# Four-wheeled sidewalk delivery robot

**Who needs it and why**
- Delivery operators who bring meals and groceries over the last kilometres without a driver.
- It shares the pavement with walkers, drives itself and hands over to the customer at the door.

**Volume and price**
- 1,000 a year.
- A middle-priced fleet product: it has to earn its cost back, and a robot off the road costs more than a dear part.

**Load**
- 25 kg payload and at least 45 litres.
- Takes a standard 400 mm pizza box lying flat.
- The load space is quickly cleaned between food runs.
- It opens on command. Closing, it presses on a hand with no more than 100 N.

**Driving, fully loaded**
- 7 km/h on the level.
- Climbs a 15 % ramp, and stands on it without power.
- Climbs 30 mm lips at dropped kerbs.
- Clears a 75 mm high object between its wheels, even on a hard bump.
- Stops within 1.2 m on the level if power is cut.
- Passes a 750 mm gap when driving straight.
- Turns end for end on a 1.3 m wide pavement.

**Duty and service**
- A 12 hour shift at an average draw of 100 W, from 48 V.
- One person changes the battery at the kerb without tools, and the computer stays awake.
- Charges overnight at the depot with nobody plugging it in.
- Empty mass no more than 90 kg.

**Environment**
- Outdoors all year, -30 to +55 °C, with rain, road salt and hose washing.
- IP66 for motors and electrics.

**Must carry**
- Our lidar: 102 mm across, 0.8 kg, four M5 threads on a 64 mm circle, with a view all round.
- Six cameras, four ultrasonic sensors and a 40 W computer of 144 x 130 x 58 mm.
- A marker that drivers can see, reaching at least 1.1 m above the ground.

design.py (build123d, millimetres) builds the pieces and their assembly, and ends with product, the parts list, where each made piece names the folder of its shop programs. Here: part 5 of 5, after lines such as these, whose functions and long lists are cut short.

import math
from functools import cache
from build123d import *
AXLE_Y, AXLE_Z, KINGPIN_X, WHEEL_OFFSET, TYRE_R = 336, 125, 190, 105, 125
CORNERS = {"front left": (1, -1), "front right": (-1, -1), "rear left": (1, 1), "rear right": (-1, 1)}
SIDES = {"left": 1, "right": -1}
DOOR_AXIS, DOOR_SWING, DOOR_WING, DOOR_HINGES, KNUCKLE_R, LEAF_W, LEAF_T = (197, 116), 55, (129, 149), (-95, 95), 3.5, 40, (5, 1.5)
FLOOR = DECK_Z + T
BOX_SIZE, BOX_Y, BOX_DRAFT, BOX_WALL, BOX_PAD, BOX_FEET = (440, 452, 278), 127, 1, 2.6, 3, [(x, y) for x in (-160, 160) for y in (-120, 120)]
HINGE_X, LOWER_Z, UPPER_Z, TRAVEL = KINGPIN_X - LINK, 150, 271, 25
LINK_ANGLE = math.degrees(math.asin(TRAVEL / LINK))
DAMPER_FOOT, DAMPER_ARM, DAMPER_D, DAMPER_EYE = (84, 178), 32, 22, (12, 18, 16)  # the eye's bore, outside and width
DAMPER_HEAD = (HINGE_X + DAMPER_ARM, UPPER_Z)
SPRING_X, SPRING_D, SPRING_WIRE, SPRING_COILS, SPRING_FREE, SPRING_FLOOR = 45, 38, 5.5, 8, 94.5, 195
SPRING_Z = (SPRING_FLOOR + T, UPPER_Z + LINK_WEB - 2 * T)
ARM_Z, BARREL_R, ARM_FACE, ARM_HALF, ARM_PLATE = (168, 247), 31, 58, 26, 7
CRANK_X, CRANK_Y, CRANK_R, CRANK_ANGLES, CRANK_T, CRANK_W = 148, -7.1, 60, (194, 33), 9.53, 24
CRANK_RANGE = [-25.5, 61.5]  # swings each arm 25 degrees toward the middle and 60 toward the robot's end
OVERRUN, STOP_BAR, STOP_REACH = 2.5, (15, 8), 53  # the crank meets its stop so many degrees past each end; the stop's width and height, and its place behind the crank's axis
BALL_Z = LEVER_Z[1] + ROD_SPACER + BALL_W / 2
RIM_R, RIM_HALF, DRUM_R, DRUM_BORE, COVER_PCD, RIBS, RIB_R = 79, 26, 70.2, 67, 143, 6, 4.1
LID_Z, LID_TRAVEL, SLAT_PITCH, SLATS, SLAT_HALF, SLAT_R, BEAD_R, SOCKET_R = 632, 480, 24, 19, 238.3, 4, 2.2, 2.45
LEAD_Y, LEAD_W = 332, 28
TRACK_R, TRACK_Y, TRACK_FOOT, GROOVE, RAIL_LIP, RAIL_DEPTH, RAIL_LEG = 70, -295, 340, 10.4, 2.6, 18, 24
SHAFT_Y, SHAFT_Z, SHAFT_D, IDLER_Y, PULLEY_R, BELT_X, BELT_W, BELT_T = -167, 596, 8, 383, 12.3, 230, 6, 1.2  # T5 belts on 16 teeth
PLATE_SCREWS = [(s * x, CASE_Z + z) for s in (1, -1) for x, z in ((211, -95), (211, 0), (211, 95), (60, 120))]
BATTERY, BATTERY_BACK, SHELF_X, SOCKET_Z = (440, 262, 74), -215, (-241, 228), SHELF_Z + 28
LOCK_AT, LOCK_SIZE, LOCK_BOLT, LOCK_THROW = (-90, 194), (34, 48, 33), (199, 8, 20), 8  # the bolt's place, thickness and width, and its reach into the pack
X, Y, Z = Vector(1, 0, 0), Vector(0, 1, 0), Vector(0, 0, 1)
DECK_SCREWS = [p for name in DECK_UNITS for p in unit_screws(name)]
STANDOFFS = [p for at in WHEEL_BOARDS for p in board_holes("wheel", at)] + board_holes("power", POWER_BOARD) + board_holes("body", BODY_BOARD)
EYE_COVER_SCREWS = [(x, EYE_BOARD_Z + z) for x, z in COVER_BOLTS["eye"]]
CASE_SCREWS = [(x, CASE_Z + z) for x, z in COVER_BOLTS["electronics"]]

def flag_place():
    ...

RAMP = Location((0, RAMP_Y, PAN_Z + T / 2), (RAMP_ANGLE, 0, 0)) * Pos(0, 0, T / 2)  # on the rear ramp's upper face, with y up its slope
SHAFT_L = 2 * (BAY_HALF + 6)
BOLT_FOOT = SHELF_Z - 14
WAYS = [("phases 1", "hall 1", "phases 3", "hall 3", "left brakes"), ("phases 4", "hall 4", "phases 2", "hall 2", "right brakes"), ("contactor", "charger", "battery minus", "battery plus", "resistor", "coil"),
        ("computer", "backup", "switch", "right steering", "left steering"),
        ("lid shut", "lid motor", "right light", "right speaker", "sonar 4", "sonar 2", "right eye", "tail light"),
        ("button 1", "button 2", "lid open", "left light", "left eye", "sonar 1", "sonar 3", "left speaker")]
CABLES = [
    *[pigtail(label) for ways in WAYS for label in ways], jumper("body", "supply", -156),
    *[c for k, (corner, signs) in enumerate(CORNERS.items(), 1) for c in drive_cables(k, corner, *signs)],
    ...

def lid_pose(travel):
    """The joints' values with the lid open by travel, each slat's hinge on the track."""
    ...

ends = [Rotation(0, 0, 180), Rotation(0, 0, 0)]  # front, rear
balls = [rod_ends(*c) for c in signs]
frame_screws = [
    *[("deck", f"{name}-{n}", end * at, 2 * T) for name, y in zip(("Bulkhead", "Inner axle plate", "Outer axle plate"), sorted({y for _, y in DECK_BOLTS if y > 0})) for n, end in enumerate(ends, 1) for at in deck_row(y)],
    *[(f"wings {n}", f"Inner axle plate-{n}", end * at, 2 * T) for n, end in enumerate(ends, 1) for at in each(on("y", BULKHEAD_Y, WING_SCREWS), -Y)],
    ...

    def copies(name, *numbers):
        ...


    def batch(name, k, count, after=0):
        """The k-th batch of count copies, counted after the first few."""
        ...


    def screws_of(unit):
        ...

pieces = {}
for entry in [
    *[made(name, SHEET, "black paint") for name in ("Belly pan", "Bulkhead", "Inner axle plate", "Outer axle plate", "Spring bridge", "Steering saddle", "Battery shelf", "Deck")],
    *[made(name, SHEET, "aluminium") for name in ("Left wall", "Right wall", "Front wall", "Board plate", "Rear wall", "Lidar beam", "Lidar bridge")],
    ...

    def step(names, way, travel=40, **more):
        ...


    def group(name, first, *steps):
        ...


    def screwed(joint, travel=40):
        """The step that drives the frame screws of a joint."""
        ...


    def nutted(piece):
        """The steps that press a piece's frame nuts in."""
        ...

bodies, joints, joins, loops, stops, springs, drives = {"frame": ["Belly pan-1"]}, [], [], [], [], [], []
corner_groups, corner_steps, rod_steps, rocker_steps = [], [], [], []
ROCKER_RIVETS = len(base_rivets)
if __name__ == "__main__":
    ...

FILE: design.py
    for k, (corner, (sx, sy)) in enumerate(CORNERS.items()):
        one = lambda name, after=0: f"{name}-{k + 1 + after}"
        side, out, end, hinge = "left" if sx > 0 else "right", X * sx, Y * sy, [0, -sx, 0]
        crank_ball, arm_ball = balls[k]
        tips = lambda name: batch(name, k, 2)
        ball_set = lambda i: [tips(name)[i] for name in ("Rod end ball", "Rod end spacer", "Rod end screw, thread lock")]
        rings = lambda name: [one(f"{name} bearing inner ring"), one(f"{name} bearing outer ring")]
        pivot = [[tips("Pivot bearing inner ring")[i], tips("Pivot bearing outer ring")[i]] for i in (0, 1)]
        # the two sleeves of the lower or upper hinge or kingpin eye, each with its O-ring
        sealed = lambda name, upper: list(zip(batch(f"{name} sleeve", k, 2, 8 * upper), batch("Pivot O-ring", k, 2, 8 * upper + 16 * (name == "Kingpin"))))
        sleeving = lambda name, upper: [step(f"@sealed {sleeve}", end * s, 170) for (sleeve, _), s in zip(sealed(name, upper), (1, -1))]
        damper = [*map(one, ("Damper body", "Damper rod", "Damper foot sleeve", "Damper head sleeve"))]
        bodies[f"{corner} damper"], bodies[f"{corner} damper rod"] = damper[:1], damper[1:2]
        bodies[f"{corner} rocker"] = [one("Rocker"), one("Hinge bush", 4), one("Spring seat", 4), one("Base rivet", ROCKER_RIVETS), one("Kingpin screw", 4), one("Link nut", 8),
                                      *sum(sealed("Kingpin", True), ()), damper[3], one("Damper screw"), one("Link nut", 16)]
        bodies[f"{corner} lower link"] = [one("Lower link"), one("Hinge bush"), one("Kingpin screw"), one("Link nut", 4), *sum(sealed("Kingpin", False), ())]
        bodies[f"{corner} kingpin"] = [one("Kingpin"), one("Kingpin bush"), one("Kingpin bush", 4), one("Kingpin locknut"), one("Bearing spacer"), *tips("Pivot bearing inner ring"), *batch("Kingpin spacer", k, 4)]
        bodies[f"{corner} arm"] = [*map(one, ("Swing arm", "Arm cover", "Wheel axle", "Axle grommet", "Hub motor stator", "Cover bearing inner ring", "Drum bearing inner ring", "Axle locknut")),
                                   one("Wheel brake"), *batch("Brake screw, thread lock", k, 3), one("Bearing support washer"),
                                   *tips("Arm cover screw, nylon patch"), *tips("Pivot bearing outer ring"), *batch("Axle screw, thread lock", k, 4), *ball_set(1)]
        bodies[f"{corner} wheel"] = [*map(one, ("Motor drum", "Motor cover", "Hub motor rotor", "Cover bearing outer ring", "Drum bearing outer ring", "Axle seal", "Cover O-ring", "Tyre", "Hub cap", "Cap gasket")),
                                     *tips("Wheel brake disc"), *batch("Motor cover screw, thread lock", k, RIBS)]
        bodies[f"{corner} rod"] = [one("Steering rod"), *tips("Rod end"), *tips("Jam nut")]
        bodies.setdefault(f"{side} crank", [f"Steering crank-{k % 2 + 1}", f"Steering motor output-{k % 2 + 1}", *batch("Crank screw, thread lock", k % 2, 4)]).extend(ball_set(0))
        at = lambda x, z: [sx * x, sy * AXLE_Y, z]
        if sy < 0:
            joints.append({"name": f"{side} steering", "type": "hinge", "on": "frame", "moves": f"{side} crank", "at": [sx * CRANK_X, CRANK_Y, BALL_Z], "axis": [0, 0, -sx], "range": CRANK_RANGE})
            drives.append({"joint": f"{side} steering", "by": [one("Steering motor"), one("Steering motor output")], "rated": 40, "peak": 90, "speed": 90})  # a harder blow drives it back
            stops += [{"joint": f"{side} steering", "at": limit + s * OVERRUN, "between": [one("Steering crank"), one("Steering stop")]} for limit, s in zip(CRANK_RANGE, (-1, 1))]
        joints += [
            {"name": f"{corner} suspension", "type": "hinge", "on": "frame", "moves": f"{corner} rocker", "at": at(HINGE_X, UPPER_Z), "axis": hinge, "range": [-LINK_ANGLE, LINK_ANGLE]},
            {"name": f"{corner} kingpin head", "type": "hinge", "on": f"{corner} rocker", "moves": f"{corner} kingpin", "at": at(KINGPIN_X, UPPER_Z), "axis": hinge},
            {"name": f"{corner} link hinge", "type": "hinge", "on": "frame", "moves": f"{corner} lower link", "at": at(HINGE_X, LOWER_Z), "axis": hinge},
            {"name": f"{corner} damper foot", "type": "hinge", "on": "frame", "moves": f"{corner} damper", "at": at(*DAMPER_FOOT), "axis": hinge},
            {"name": f"{corner} damper stroke", "type": "slide", "on": f"{corner} damper", "moves": f"{corner} damper rod", "at": at(*DAMPER_HEAD), "axis": list((Vector(at(*DAMPER_HEAD)) - Vector(at(*DAMPER_FOOT))).normalized())},
            {"name": f"{corner} arm swing", "type": "hinge", "on": f"{corner} kingpin", "moves": f"{corner} arm", "at": at(KINGPIN_X, sum(ARM_Z) / 2), "axis": [0, 0, sx * sy]},
            {"name": f"{corner} wheel drive", "type": "hinge", "on": f"{corner} arm", "moves": f"{corner} wheel", "at": at(KINGPIN_X + WHEEL_OFFSET, AXLE_Z), "axis": [1, 0, 0]},
            {"name": f"{corner} rod end", "type": "ball", "on": f"{side} crank", "moves": f"{corner} rod", "at": list(crank_ball), "axis": [0, 0, 1]}]
        loops += [{"between": [f"{corner} lower link", f"{corner} kingpin"], "at": at(KINGPIN_X, LOWER_Z), "axis": hinge},
                  {"between": [f"{corner} damper rod", f"{corner} rocker"], "at": at(*DAMPER_HEAD), "axis": hinge},
                  {"type": "ball", "between": [f"{corner} rod", f"{corner} arm"], "at": list(arm_ball), "axis": [0, 0, 1]}]
        stops += [{"joint": f"{corner} suspension", "at": s * LINK_ANGLE, "between": [one("Rocker"), name]} for s, name in ((1, one("Bump stop")), (-1, one("Rubber buffer")))]
        springs.append({"copy": one("Suspension spring"), "from": ["frame", at(SPRING_X, SPRING_Z[0])], "to": [f"{corner} rocker", at(SPRING_X, SPRING_Z[1])]})
        drives.append({"joint": f"{corner} wheel drive", "by": [one("Hub motor stator"), one("Hub motor rotor")], "rated": 7, "peak": 22, "speed": 1020, "brake": True})
        joins += [[a, b, "press"] for a, b in [  # the stator's seat is knurled; the tyre is stretched over the drum's ribs and lip: "press"
            (one("Hinge bush"), one("Lower link")), (one("Hinge bush", 4), one("Rocker")), (one("Kingpin bush"), one("Kingpin")), (one("Kingpin bush", 4), one("Kingpin")),
            *[(outer, one("Swing arm")) for _, outer in pivot], (one("Hub motor stator"), one("Wheel axle")), (one("Axle grommet"), one("Wheel axle")), (one("Cover bearing inner ring"), one("Wheel axle")),
            (one("Cover bearing outer ring"), one("Motor cover")), (one("Axle seal"), one("Motor cover")), (one("Drum bearing outer ring"), one("Motor drum")),
            (one("Tyre"), one("Motor drum")), (one("Bump stop"), "Deck-1"), (one("Rubber buffer"), "Deck-1")]]
        joins += [[one("Hub motor rotor"), one("Motor drum"), "glue"], [one("Cap gasket"), one("Hub cap"), "glue"], [one("Hub cap"), one("Motor drum"), "snap"]]
        rod_way = (arm_ball - crank_ball).normalized()
        corner_groups += [
            *[group(f"sealed {sleeve}", sleeve, step(ring, end * -s)) for name in ("Hinge", "Kingpin") for upper in (False, True) for (sleeve, ring), s in zip(sealed(name, upper), (1, -1))],
            group(f"{corner} braked stator", one("Hub motor stator"), step([one("Wheel brake"), *tips("Wheel brake disc")], out), step(batch("Brake screw, thread lock", k, 3), -out)),
            group(f"{corner} motor cover", one("Motor cover"), step(rings("Cover"), -out), step(one("Axle seal"), -out), step(one("Cover O-ring"), out)),
            group(f"{corner} drum", one("Motor drum"), step(one("Hub motor rotor"), -out, 70), step(rings("Drum"), out), step(one("Tyre"), -out, 80)),
            group(f"{corner} cap", one("Hub cap"), step(one("Cap gasket"), -out)),
            group(f"{corner} hub motor", one("Wheel axle"), step(f"@{corner} motor cover", out, 80), step(f"@{corner} braked stator", out, 70), step(one("Bearing support washer"), out), step(f"@{corner} drum", out, 80),
                  step(batch("Motor cover screw, thread lock", k, RIBS), -out), step(one("Axle grommet"), -out), step(one("Axle locknut"), out), step(f"@{corner} cap", out)),
            group(f"{corner} corner", one("Swing arm"), step(pivot[0], -Z, 100), step(one("Bearing spacer"), Z, 80), step(pivot[1], Z), step(f"@{corner} hub motor", out), step(batch("Axle screw, thread lock", k, 4), -out, 160),
                  step(one("Arm cover"), Z, 170), step(tips("Arm cover screw, nylon patch"), Z), step(one("Kingpin"), Z, 130), step(one("Kingpin locknut"), -Z, 180),
                  step([one("Kingpin bush"), one("Kingpin bush", 4)], end, 170), step(batch("Kingpin spacer", 2 * k, 2), end, 170), step(batch("Kingpin spacer", 2 * k + 1, 2), -end, 170),
                  *sleeving("Kingpin", False), *sleeving("Kingpin", True)),
            group(f"{corner} bushed link", one("Lower link"), step(one("Hinge bush"), end, 70), *sleeving("Hinge", False)),
            group(f"{corner} bushed rocker", one("Rocker"), step(one("Hinge bush", 4), end, 70), *sleeving("Hinge", True), step(one("Spring seat", 4), -Z), step(one("Base rivet", ROCKER_RIVETS), Z)),
            group(f"{corner} track rod", one("Steering rod"), *[step(names, rod_way * s) for i, s in ((0, -1), (1, 1)) for names in (tips("Jam nut")[i], [tips("Rod end")[i], tips("Rod end ball")[i]])])]
        pinned = lambda name, after, nut_after: [step(one(name, after), end, 130), step(one("Link nut", nut_after), -end, 25)]
        corner_steps += [step(f"@{corner} bushed link", out, 150), step(one("Lower hinge screw, thread lock"), end, 130), step(f"@{corner} corner", out, 150), *pinned("Kingpin screw", 0, 4)]
        rod_steps += [step(tips("Rod end spacer"), Z, 150), {"put": [f"@{corner} track rod"], "path": [[0, 0, 3], list(rod_way * 200), list(out * 2.5), list(rod_way * 280)]}, step(tips("Rod end screw, thread lock"), Z, 160)]
        rocker_steps += [step(damper, Z, 170), *pinned("Hinge screw", 4, 12), step(one("Suspension spring"), Z, 130), step(f"@{corner} bushed rocker", Z, 80),
                         *pinned("Hinge screw", 0, 0), *pinned("Kingpin screw", 4, 8), *pinned("Damper screw", 0, 16)]

    # ---- The lid
    LID_TURN = 360 / (16 * 5)  # degrees of the shaft for each millimetre
    bodies["lead bar"] = ["Lead bar-1", *batch("Belt clamp", 0, 2), *batch("Clamp screw, thread lock", 0, 4)]
    bodies["lid shaft"] = ["Lid shaft-1", "Lid motor output-1", *batch("Belt pulley", 0, 2), *batch("Set screw, thread lock", 0, 3)]
    joints += [{"name": "lid", "type": "slide", "on": "frame", "moves": "lead bar", "at": [0, LEAD_Y, LID_Z], "axis": [0, -1, 0], "range": [0, LID_TRAVEL]},
               {"name": "lid shaft turn", "type": "hinge", "on": "frame", "moves": "lid shaft", "at": [0, SHAFT_Y, SHAFT_Z], "axis": [1, 0, 0]}]
    stops += [{"joint": "lid", "at": at, "between": ["Belt clamp-1", f"Lid stop-{n}"]} for n, at in ((1, 0), (2, LID_TRAVEL))]
    # It closes with its current limited to 80 N, creeps the last 100 mm at 50 mm/s, and turns back when the safety edge trips or the current rises; the peak is for opening an iced lid.
    drives.append({"joint": "lid", "by": ["Lid motor-1", "Lid motor output-1"], "rated": 80, "peak": 150, "speed": 200, "brake": True})  # the self-locking worm is the brake
    couples = [{"follows": "lid shaft turn", "drive": "lid", "ratio": LID_TURN, "between": ["Belt pulley-1", "Belt clamp-1"], "belt": "Lid belt-1"}]  # the right belt pulls alike
    for i, side in enumerate(SIDES):
        bodies[f"{side} idler"] = [f"Idler pulley-{i + 1}"]
        joints.append({"name": f"{side} idler turn", "type": "hinge", "on": "frame", "moves": f"{side} idler", "at": [SIDES[side] * BELT_X, IDLER_Y, SHAFT_Z], "axis": [1, 0, 0]})
        couples.append({"follows": f"{side} idler turn", "drive": "lid shaft turn", "between": [f"Idler pulley-{i + 1}", f"Belt pulley-{i + 1}"], "belt": f"Lid belt-{i + 1}"})
    for k in range(SLATS):
        bodies[f"slat {k + 1}"] = [f"Slat-{k + 1}", f"Slat seal-{k + 1}"]
        joins.append([f"Slat seal-{k + 1}", f"Slat-{k + 1}", "glue"])
        joints.append({"name": f"slat {k + 1} hinge", "type": "hinge", "on": f"slat {k}" if k else "lead bar", "moves": f"slat {k + 1}",
                       "at": [0, LEAD_Y - k * SLAT_PITCH, LID_Z], "axis": [1, 0, 0], "range": [-2, 28], "limp": True})

    # ---- A swap: the left door swings down by its strip, the key draws the bolt, and the pack slides out by its grip
    for i, (side, s) in enumerate(SIDES.items()):
        bodies[f"{side} door"] = [f"Side door-{i + 1}", f"Hatch strip-{i + 1}", *batch("Door hinge leaf", i, 2), *batch("Door screw", i, 8), *batch("Magnet keeper", i, 2)]
        leaves = [f"Door hinge-{2 * i + 1}", f"Door hinge leaf-{2 * i + 1}"]
        joints.append({"name": f"{side} door swing", "type": "hinge", "on": "frame", "moves": f"{side} door", "at": [s * DOOR_AXIS[0], 0, DOOR_AXIS[1]], "axis": [0, s, 0], "range": [0, DOOR_SWING], "holds_by": leaves})
        stops += [{"joint": f"{side} door swing", "at": 0, "between": [f"Magnet keeper-{2 * i + 1}", f"Door magnet-{2 * i + 1}"]}, {"joint": f"{side} door swing", "at": DOOR_SWING, "between": leaves}]
        joins += [[name, f"Side door-{i + 1}", "glue"] for name in batch("Magnet keeper", i, 2)]
    bodies["lock bolt"], bodies["battery"] = ["Pack lock bolt-1"], ["Battery-1"]
    joints += [{"name": "lock", "type": "slide", "on": "frame", "moves": "lock bolt", "at": [LOCK_BOLT[0], LOCK_AT[0], BOLT_FOOT], "axis": [0, 0, -1], "range": [0, LOCK_THROW], "holds_by": ["Pack lock-1", "Pack lock bolt-1"]},
               {"name": "battery swap", "type": "slide", "on": "frame", "moves": "battery", "at": [0, 0, SOCKET_Z], "axis": [1, 0, 0], "range": [0, BATTERY[0] + 70], "comes_out": True,
                "after": {"left door swing": DOOR_SWING, "lock": LOCK_THROW}, "holds_by": ["Pack lock bolt-1", "Battery-1"]}]

    stops += [{"joint": "lock", "at": LOCK_THROW, "between": ["Pack lock bolt-1", "Pack lock-1"]}, {"joint": "battery swap", "at": 0, "between": ["Battery-1", "Guide pin-1"]}]

    # ---- What is pressed, bonded or set down on the frame. Grommets and buffers are pushed into their holes and hold by their rubber: "press"
    deck_nuts = batch("Clinch nut M4", 0, len(DECK_SCREWS), 4 + len(CASE_SCREWS))
    magnet_nuts, plate_nuts = (batch("Clinch nut M4", 0, count, after + len(CASE_SCREWS + DECK_SCREWS)) for count, after in ((4, 4), (len(PLATE_SCREWS), 8)))
    joins += [[a, b, "press"] for a, b in [
        *[(name, "Deck-1") for name in batch("Clinch nut M4", 0, 4) + deck_nuts + batch("Battery stop", 0, 2)],
        *[(name, "Board plate-1") for name in batch("Standoff", 0, len(STANDOFFS)) + batch("Clinch nut M4", 0, len(CASE_SCREWS), 4)],
        *zip(magnet_nuts, copies("Bulkhead", 1, 2, 1, 2)), *[(name, "Front wall-1") for name in plate_nuts], *[(f"Frame nut-{n}", host) for n, (_, host, _, _) in enumerate(frame_screws, 1)],
        *zip(batch("Clinch nut M5", 0, 8), [*copies("Right wall", 1, 1), *copies("Left wall", 1, 1, 1, 1), *copies("Right wall", 1, 1)]), ("Shaft bush-1", "Left wall-1"), ("Shaft bush-2", "Right wall-1"),
        ("Small grommet-1", "Bulkhead-1"), *zip(batch("Large grommet", 0, 7), [*copies("Bulkhead", 1, 1, 2, 2), *copies("Deck", 1, 1, 1)]),
        *zip(batch("Wall grommet", 0, 7), [*copies("Left wall", 1, 1, 1), *copies("Right wall", 1, 1, 1), "Rear wall-1"]), ("Roof grommet-1", "Roof hump-1"),
        *[(name, "Eye cover-1") for name in batch("Eye grommet", 0, 2)], *zip(batch("Door grommet", 0, 4), [*copies("Nose cover", 1, 1), *copies("Tail cover", 1, 1)]),
        *zip(batch("Door grommet", 0, 6), [*copies("Outer axle plate", 1, 1, 2, 2), *copies("Battery shelf", 1, 1)])]]
    joins += [[a, b, "glue"] for a, b in [
        *zip(batch("Camera", 0, 6), ["Pixel mask-1", "Roof hump-1", "Roof hump-1", "Left panel-1", "Right panel-1", "Rear shell-1"]),
        *zip(batch("Ultrasonic sensor", 0, 4), ["Front shell-1", "Front shell-1", "Rear shell-1", "Rear shell-1"]),
        ("Side lens-1", "Left panel-1"), ("Side lens-2", "Right panel-1"), ("Tail lens-1", "Tail cover-1"), ("Side light-1", "Side lens-1"), ("Side light-2", "Side lens-2"), ("Tail light-1", "Tail lens-1"),
        ("Touch button-1", "Left panel-1"), ("Touch button-2", "Left panel-1"), ("Main switch-1", "Rear shell-1"), ("Charging receiver-1", "Tail cover-1"), ("Pixel mask-1", "Face pane-1"),
        *[(f"{kind} cover-1", other) for k, kind in enumerate(("Electronics", "Eye"), 1) for other in (f"{kind} gasket-1", f"Vent-{k}")],
        ("Light guide-1", "Face pane-1"), ("Thermal pad-1", "Board plate-1"), *[(f"Rim seal-{n}", f"Long guide-{n}") for n in (1, 2)],
        ("Antenna-1", "Lidar beam-1"), *[(name, "Deck-1") for name in batch("Eye connector", 0, 2)], ("Lid end sensor-1", "Left wall-1"), ("Lid end sensor-2", "Left wall-1"),
        ("Flag rod-1", "Flag base-1"), *[(clip, other) for clip in batch("Flag clip", 0, 2) for other in ("Flag rod-1", "Flag-1")]]]
    joins += [["Cargo box-1", "Deck-1", "rests"], ["Divider-1", "Cargo box-1", "rests"]]

    # ---- Order of assembly
    rivets = lambda first, count: batch("Base rivet", 0, count, first)
    camera = lambda n: [f"Camera-{n}", f"Camera plug-{n}"]
    flag_up, flag_side = flag_place().z_axis.direction, flag_place().x_axis.direction
    front_bay = lambda sign: [[-180 * sign, 0, 0], [0, -300, 0]]
    order = [*corner_groups]
    for i, (side, s) in enumerate(SIDES.items()):
        out, n, end = X * s, i + 1, Y * -s
        name = side.capitalize()
        order += [
            *[group(f"nutted {plate}", plate, *nutted(plate)) for plate in (f"Inner axle plate-{n}", f"Outer axle plate-{n}")],
            group(f"cradle {n}", f"Spring bridge-{n}", step(batch("Spring seat", i, 2), Z), step(rivets(14 + 2 * i, 2), Z), step(f"@nutted Inner axle plate-{n}", -end, 60), step(rivets(6 + 4 * i, 2), -end),
                  step(f"@nutted Outer axle plate-{n}", end), step(rivets(8 + 4 * i, 2) + batch("Door grommet", i, 2), end),
                  *[step(f"Wheel connector{part}-{2 * i + k}", X * (way * turned), 30) for k, way in ((1, 1), (2, -1)) for part, turned in (("", -1), (" nut", 1))]),
            group(f"nutted bulkhead {n}", f"Bulkhead-{n}", step(magnet_nuts[i], -X, 20), step(magnet_nuts[i + 2], X, 20), *nutted(f"Bulkhead-{n}"),
                  step(batch("Large grommet", i, 2) + ["Small grommet-1"] * (i == 0), -end, 20)),
            group(f"{side} door", f"Side door-{n}", step(f"Hatch strip-{n}", out), *[step([f"Door hinge-{k}", f"Door hinge leaf-{k}"], -out, 120) for k in (2 * n - 1, 2 * n)],
                  step(batch("Door screw", i, 8) + batch("Magnet keeper", i, 2), -out, 170)),
            group(f"{side} steering unit", f"Steering saddle-{n}", *nutted(f"Steering saddle-{n}"), step(f"Steering stop-{n}", Z), step(batch("Steering stop screw, thread lock", i, 2), -Z),
                  step([f"Steering motor-{n}", f"Steering motor output-{n}"], -Z, 60), step(batch("Saddle screw, thread lock", i, 4), Z), step(f"Steering crank-{n}", Z), step(batch("Crank screw, thread lock", i, 4), Z)),
            group(f"{side} frame wall", f"{name} wall-1", step(batch("Clinch nut M5", 1 - i, 2), Y, 20), *nutted(f"{name} wall-1"), step(batch("Wall grommet", i, 3), out),
                  step([f"Shaft bush-{n}", *batch("Clinch nut M5", i, 2, 4), *batch("Lid stop", i, 2)], -out), step(screws_of(f"{side} stops"), out),
                  step([f"Long guide-{n}", f"Short guide-{n}"], -out, 100), step(batch("Guide screw", 0, 6, 8 * i), -out, 100),
                  step([f"Idler stud-{n}", f"Idler pulley-{n}"], -out), step(f"Idler screw, thread lock-{n}", out), *([step(batch("Lid end sensor", 0, 2), -out)] if s > 0 else [])),
            group(f"{side} lamp", f"Side lens-{n}", step(f"Side light-{n}", -out)),
            group(f"{side} side", f"{name} panel-1", step([f"@{side} lamp"], -out, 70), step(camera(n + 3), -out, 70), *([step(batch("Touch button", 0, 2), out)] if s > 0 else []))]
    order += [
        group("shelf", "Battery shelf-1", step(["Pack lock-1", "Pack lock bolt-1"], -Z, 60), step(screws_of("lock"), X), step(batch("Door grommet", 2, 2) + batch("Guide pin", 0, 2), X, 500),
              step("Battery socket-1", X, 500), step(batch("Socket screw, nylon patch", 0, 2) + batch("Guide pin screw, thread lock", 0, 2), -X), step("Socket O-ring-1", X, 500)),
        group("fitted deck", "Deck-1", step(batch("Clinch nut M4", 0, 2), Y, 20), step(batch("Clinch nut M4", 1, 2), -Y, 20),
              step(deck_nuts + batch("Bump stop", 0, 4) + batch("Rubber buffer", 0, 4) + batch("Battery stop", 0, 2), -Z), step(batch("Large grommet", 0, 3, 4), Z)),
        group("electronics lid", "Electronics cover-1", step(["Electronics gasket-1", *batch("Harness connector", 0, len(WAYS))], Y, 90), step(["Vent-1", *batch("Harness connector nut", 0, len(WAYS))], -Y)),
        group("eye lid", "Eye cover-1", step("Eye gasket-1", -Y, 90), step(["Vent-2", *batch("Eye grommet", 0, 2)], Y)),
        group("electronics", "Board plate-1", step(batch("Standoff", 0, len(STANDOFFS)) + batch("Clinch nut M4", 0, len(CASE_SCREWS), 4), Y), step("Thermal pad-1", -Y),
              step([*batch("Wheel controller", 0, 4), "Power board-1", "Body controller-1"], -Y), step(batch("Board screw, nylon patch", 0, len(STANDOFFS)), -Y),
              step("@electronics lid", -Y), step(batch("Cover screw, nylon patch", 0, len(CASE_SCREWS), 4), -Y, 100)),
        group("electrics wall", "Front wall-1", step(plate_nuts, -Y), *nutted("Front wall-1")),
        group("back wall", "Rear wall-1", step(["Safety edge-1", "Safety edge rail-1"], -Y), step([*screws_of("safety edge"), "Wall grommet-7"], Y)),
        *[group(f"sealed slat {k + 1}", f"Slat-{k + 1}", step(f"Slat seal-{k + 1}", Z)) for k in range(SLATS)],
        group("curtain", "Lead bar-1", *[step(f"@sealed slat {k + 1}", X, 2 * SLAT_HALF + 10) for k in range(SLATS)]),
        group("tail lamp", "Tail lens-1", step("Tail light-1", -Y)),
        group("tail", "Tail cover-1", step("@tail lamp", -Y, 90), step("Charging receiver-1", -Y, 90)),
        group("rear", "Rear shell-1", step([*camera(6), *batch("Ultrasonic sensor", 1, 2)], -Y, 130), step("Main switch-1", Y, 50)),
        group("front", "Front shell-1", step(batch("Ultrasonic sensor", 0, 2), Y, 170)),
        group("face", "Face pane-1", step("Pixel mask-1", Y), step("Light guide-1", Y), step([*camera(1), *batch("Eye board", 0, 2)], Y), step(batch("Eye screw", 0, 8), Y),
              step("@eye lid", Y), step(batch("Eye screw", 0, len(EYE_COVER_SCREWS), 8), Y, 60)),
        group("hump", "Roof hump-1", {"put": camera(2), "path": [[0, 60, 0], [0, 0, -60]]}, {"put": camera(3), "path": [[0, -60, 0], [0, 0, -60]]}),
        group("roof", "Lidar beam-1", step(["Lidar bridge-1", "Flag bracket-1", "Antenna-1"], Z), step(batch("Wall rivet", 0, 4) + batch("Foot rivet", 3, 4), Z, 90),
              step("@hump", Z, 100), step(batch("Panel screw", 4, 4), -Z, 80), step(["Roof grommet-1", *batch("Lidar spacer", 0, 4)], Z), step("Lidar collar-1", Z, 70), step(["Lidar-1", "Lidar cap-1"], Z),
              step(batch("Lidar screw, nylon patch", 0, 4), -Z, 200), step("Flag base-1", flag_up, 220), step("Flag screw, thread lock-1", -flag_up, 90)),
        group("flag", "Flag rod-1", step("Flag clip-2", flag_up, 200), step("Flag clip-1", flag_up), step("Flag-1", flag_side)),
        {"put": ["Belly pan-1"]},
        step("Braking resistor-1", Z, 60), step(screws_of("resistor"), -Z), *[step(f"@nutted bulkhead {n}", Z, 100) for n in (1, 2)], step(rivets(0, 6), Z),
        *[step(f"@{side} steering unit", X * sign, 180) for side, sign in SIDES.items()], step(batch("Steering motor screw, thread lock", 0, 8), -Z), screwed("saddles 1"), screwed("saddles 2"),
        # the struts' screws are tightened last, once the hinge screws have drawn the struts up to the cradles
        *[s for i, end in enumerate(ends) for up in [(end * RAMP).z_axis.direction] for s in (step(batch("Cradle strut", i, 2), up), step(batch("Strut screw, thread lock", i, 6), -up))],
        step("@cradle 1", -Y, 180), screwed("wings 1"), step("@cradle 2", Y, 180), screwed("wings 2"),
        *corner_steps, *rod_steps, *rocker_steps,
        step("@shelf", X, 520), screwed("shelf 1"), screwed("shelf 2"), step("@fitted deck", Z, 60), screwed("deck"),
        step("@electrics wall", Z, 100), step(batch("Foot rivet", 0, 2), Z),
        step(["Computer-1", "Backup battery-1", "Contactor-1", "Main fuse-1", *batch("Eye connector", 0, 2)], Z, 320), step(batch("Deck screw, nylon patch", 0, len(DECK_SCREWS)), Z, 320),
        step(["Lid motor-1", "Lid motor output-1"], -Y), step(screws_of("lid motor"), Y),
        *[s for i, (side, sign) in enumerate(SIDES.items()) for s in (step(f"@{side} frame wall", X * sign, 150), step(batch("Foot rivet", i, 4, 4), Z), screwed(f"{side} front"),
                                                                        step(f"Speaker-{i + 1}", X * sign, 100), {"put": screws_of(f"{side} speaker"), "path": front_bay(sign)})],
        step("@back wall", Y, 80), step(batch("Foot rivet", 1, 2), Z), screwed("left rear"), screwed("right rear"),
        *[{"put": [f"Belt pulley-{i + 1}"], "path": [[-30 * s, 0, 0], [0, 0, 80]]} for i, s in enumerate(SIDES.values())],
        # the belts are endless: they are slipped over their pulleys before the shaft goes in, and tensioned at the idlers
        step("Lid shaft-1", X, SHAFT_L + 100), step(batch("Set screw, thread lock", 0, 3), -Y, 120), {"put": batch("Lid belt", 0, 2), "in_place": "wound"},
        step(batch("Rim seal", 0, 2), Z), step("@roof", Z, 100), *[step(batch("Shell screw, nylon patch", i, 2, 4), X * sign, 100) for i, sign in enumerate(SIDES.values())],
        step("Nose cover-1", -Y, 120), step(batch("Cover screw, nylon patch", 0, 2), -Y, 70), step("@tail", Y, 120), step(batch("Cover screw, nylon patch", 1, 2), Y, 70),
        *[s for i, (side, sign) in enumerate(SIDES.items()) for s in (step(f"@{side} side", X * sign, 120), {"put": batch("Panel screw", 0, 2, 6 * i), "path": front_bay(sign)},
                                                                        {"put": batch("Panel screw", 0, 4, 6 * i + 2), "path": [[-180 * sign, 0, 0], [0, 0, 520]]})],
        step("@rear", Y, 140), {"put": batch("Panel screw", 0, 4, 12), "path": [[0, -180, 0], [0, 0, 520]]},
        *[{"put": names, "path": [[0, 150, 0], [0, 0, 520]]} for names in (["@electronics"], screws_of("board plate"))], step("Cargo box-1", Z, 420), step("Divider-1", Z, 420),
        *[{"put": [f"Belt clamp-{i + 1}"], "path": [[-30 * s, 0, 0], [0, 0, 60]]} for i, s in enumerate(SIDES.values())],
        step("@curtain", -Y, 900), step(batch("Clamp screw, thread lock", 0, 4), Z, 60),
        *[s for i, sign in enumerate(SIDES.values()) for s in ({"put": [f"Guide bend-{i + 1}"], "path": [[-80 * sign, 0, 0], [0, -200, 0]]}, step(batch("Guide screw", 0, 2, 8 * i + 6), X * -sign, 30))],
        step("@front", -Y, 170), step(batch("Shell screw, nylon patch", 0, 4), -Y, 100), step("@face", -Y, 90), step(batch("Face screw", 0, 4), -Y, 60),
        step("Battery-1", X, 600, aside={"Pack lock bolt-1": [0, 0, -LOCK_THROW]}),
        *[s for i, (side, sign) in enumerate(SIDES.items()) for s in (step(batch("Door magnet", i, 2), X * sign, 80), step(f"@{side} door", X * sign, 240), step(screws_of(f"{side} door"), -Z))],
        step("@flag", flag_up, 60)]

    steer = lambda angle: {f"{side} steering": angle for side in SIDES}
    spin = {f"{corner} wheel drive": 360 * sx for corner, (sx, _) in CORNERS.items()}
    first_bend = LEAD_Y - TRACK_Y - SLATS * SLAT_PITCH
    show = [{"light": True, "seconds": 0.3}, {"move": {"roll": 600}, "seconds": 1.5}, {"move": steer(60.5), "seconds": 1}, {"move": spin, "seconds": 1}, {"move": steer(0), "seconds": 1},
            {"move": {"front left suspension": 12}, "seconds": 0.3}, {"move": {"front left suspension": 0}, "seconds": 0.3}, {"move": {"lid": first_bend}, "seconds": 0.8, "steady": True},
            *[{"move": lid_pose(min(s, LID_TRAVEL)), "seconds": 0.06, "steady": True} for s in range(first_bend + 12, LID_TRAVEL + 12, 12)]]

    product = {
        "name": "four-wheeled sidewalk delivery robot", "yearly": 1000, "pieces": pieces, "bodies": bodies, "joins": joins, "joints": joints, "loops": loops, "stops": stops,
        "couples": couples, "springs": springs, "drives": drives, "cables": CABLES, "order": order, "show": show,
        "rolls": {"along": [0, -1, 0], "wheels": [[f"{corner} wheel drive", f"Tyre-{k + 1}"] for k, corner in enumerate(CORNERS)]},
        "tools": [{"on": "Cargo box-1", "at": [0, BOX_Y, FLOOR + BOX_PAD + BOX_WALL], "payload_kg": 25}],
        "carries": [{"on": ["Cargo box-1"], "newtons": 245}],
        "spec": {"size": [659, 915, None], "grams": 84000, "volts": 48, "watts": 100, "run_hours": 12, "ip": 66, "use": "vehicle, outdoor", "celsius": [-30, 55]}}
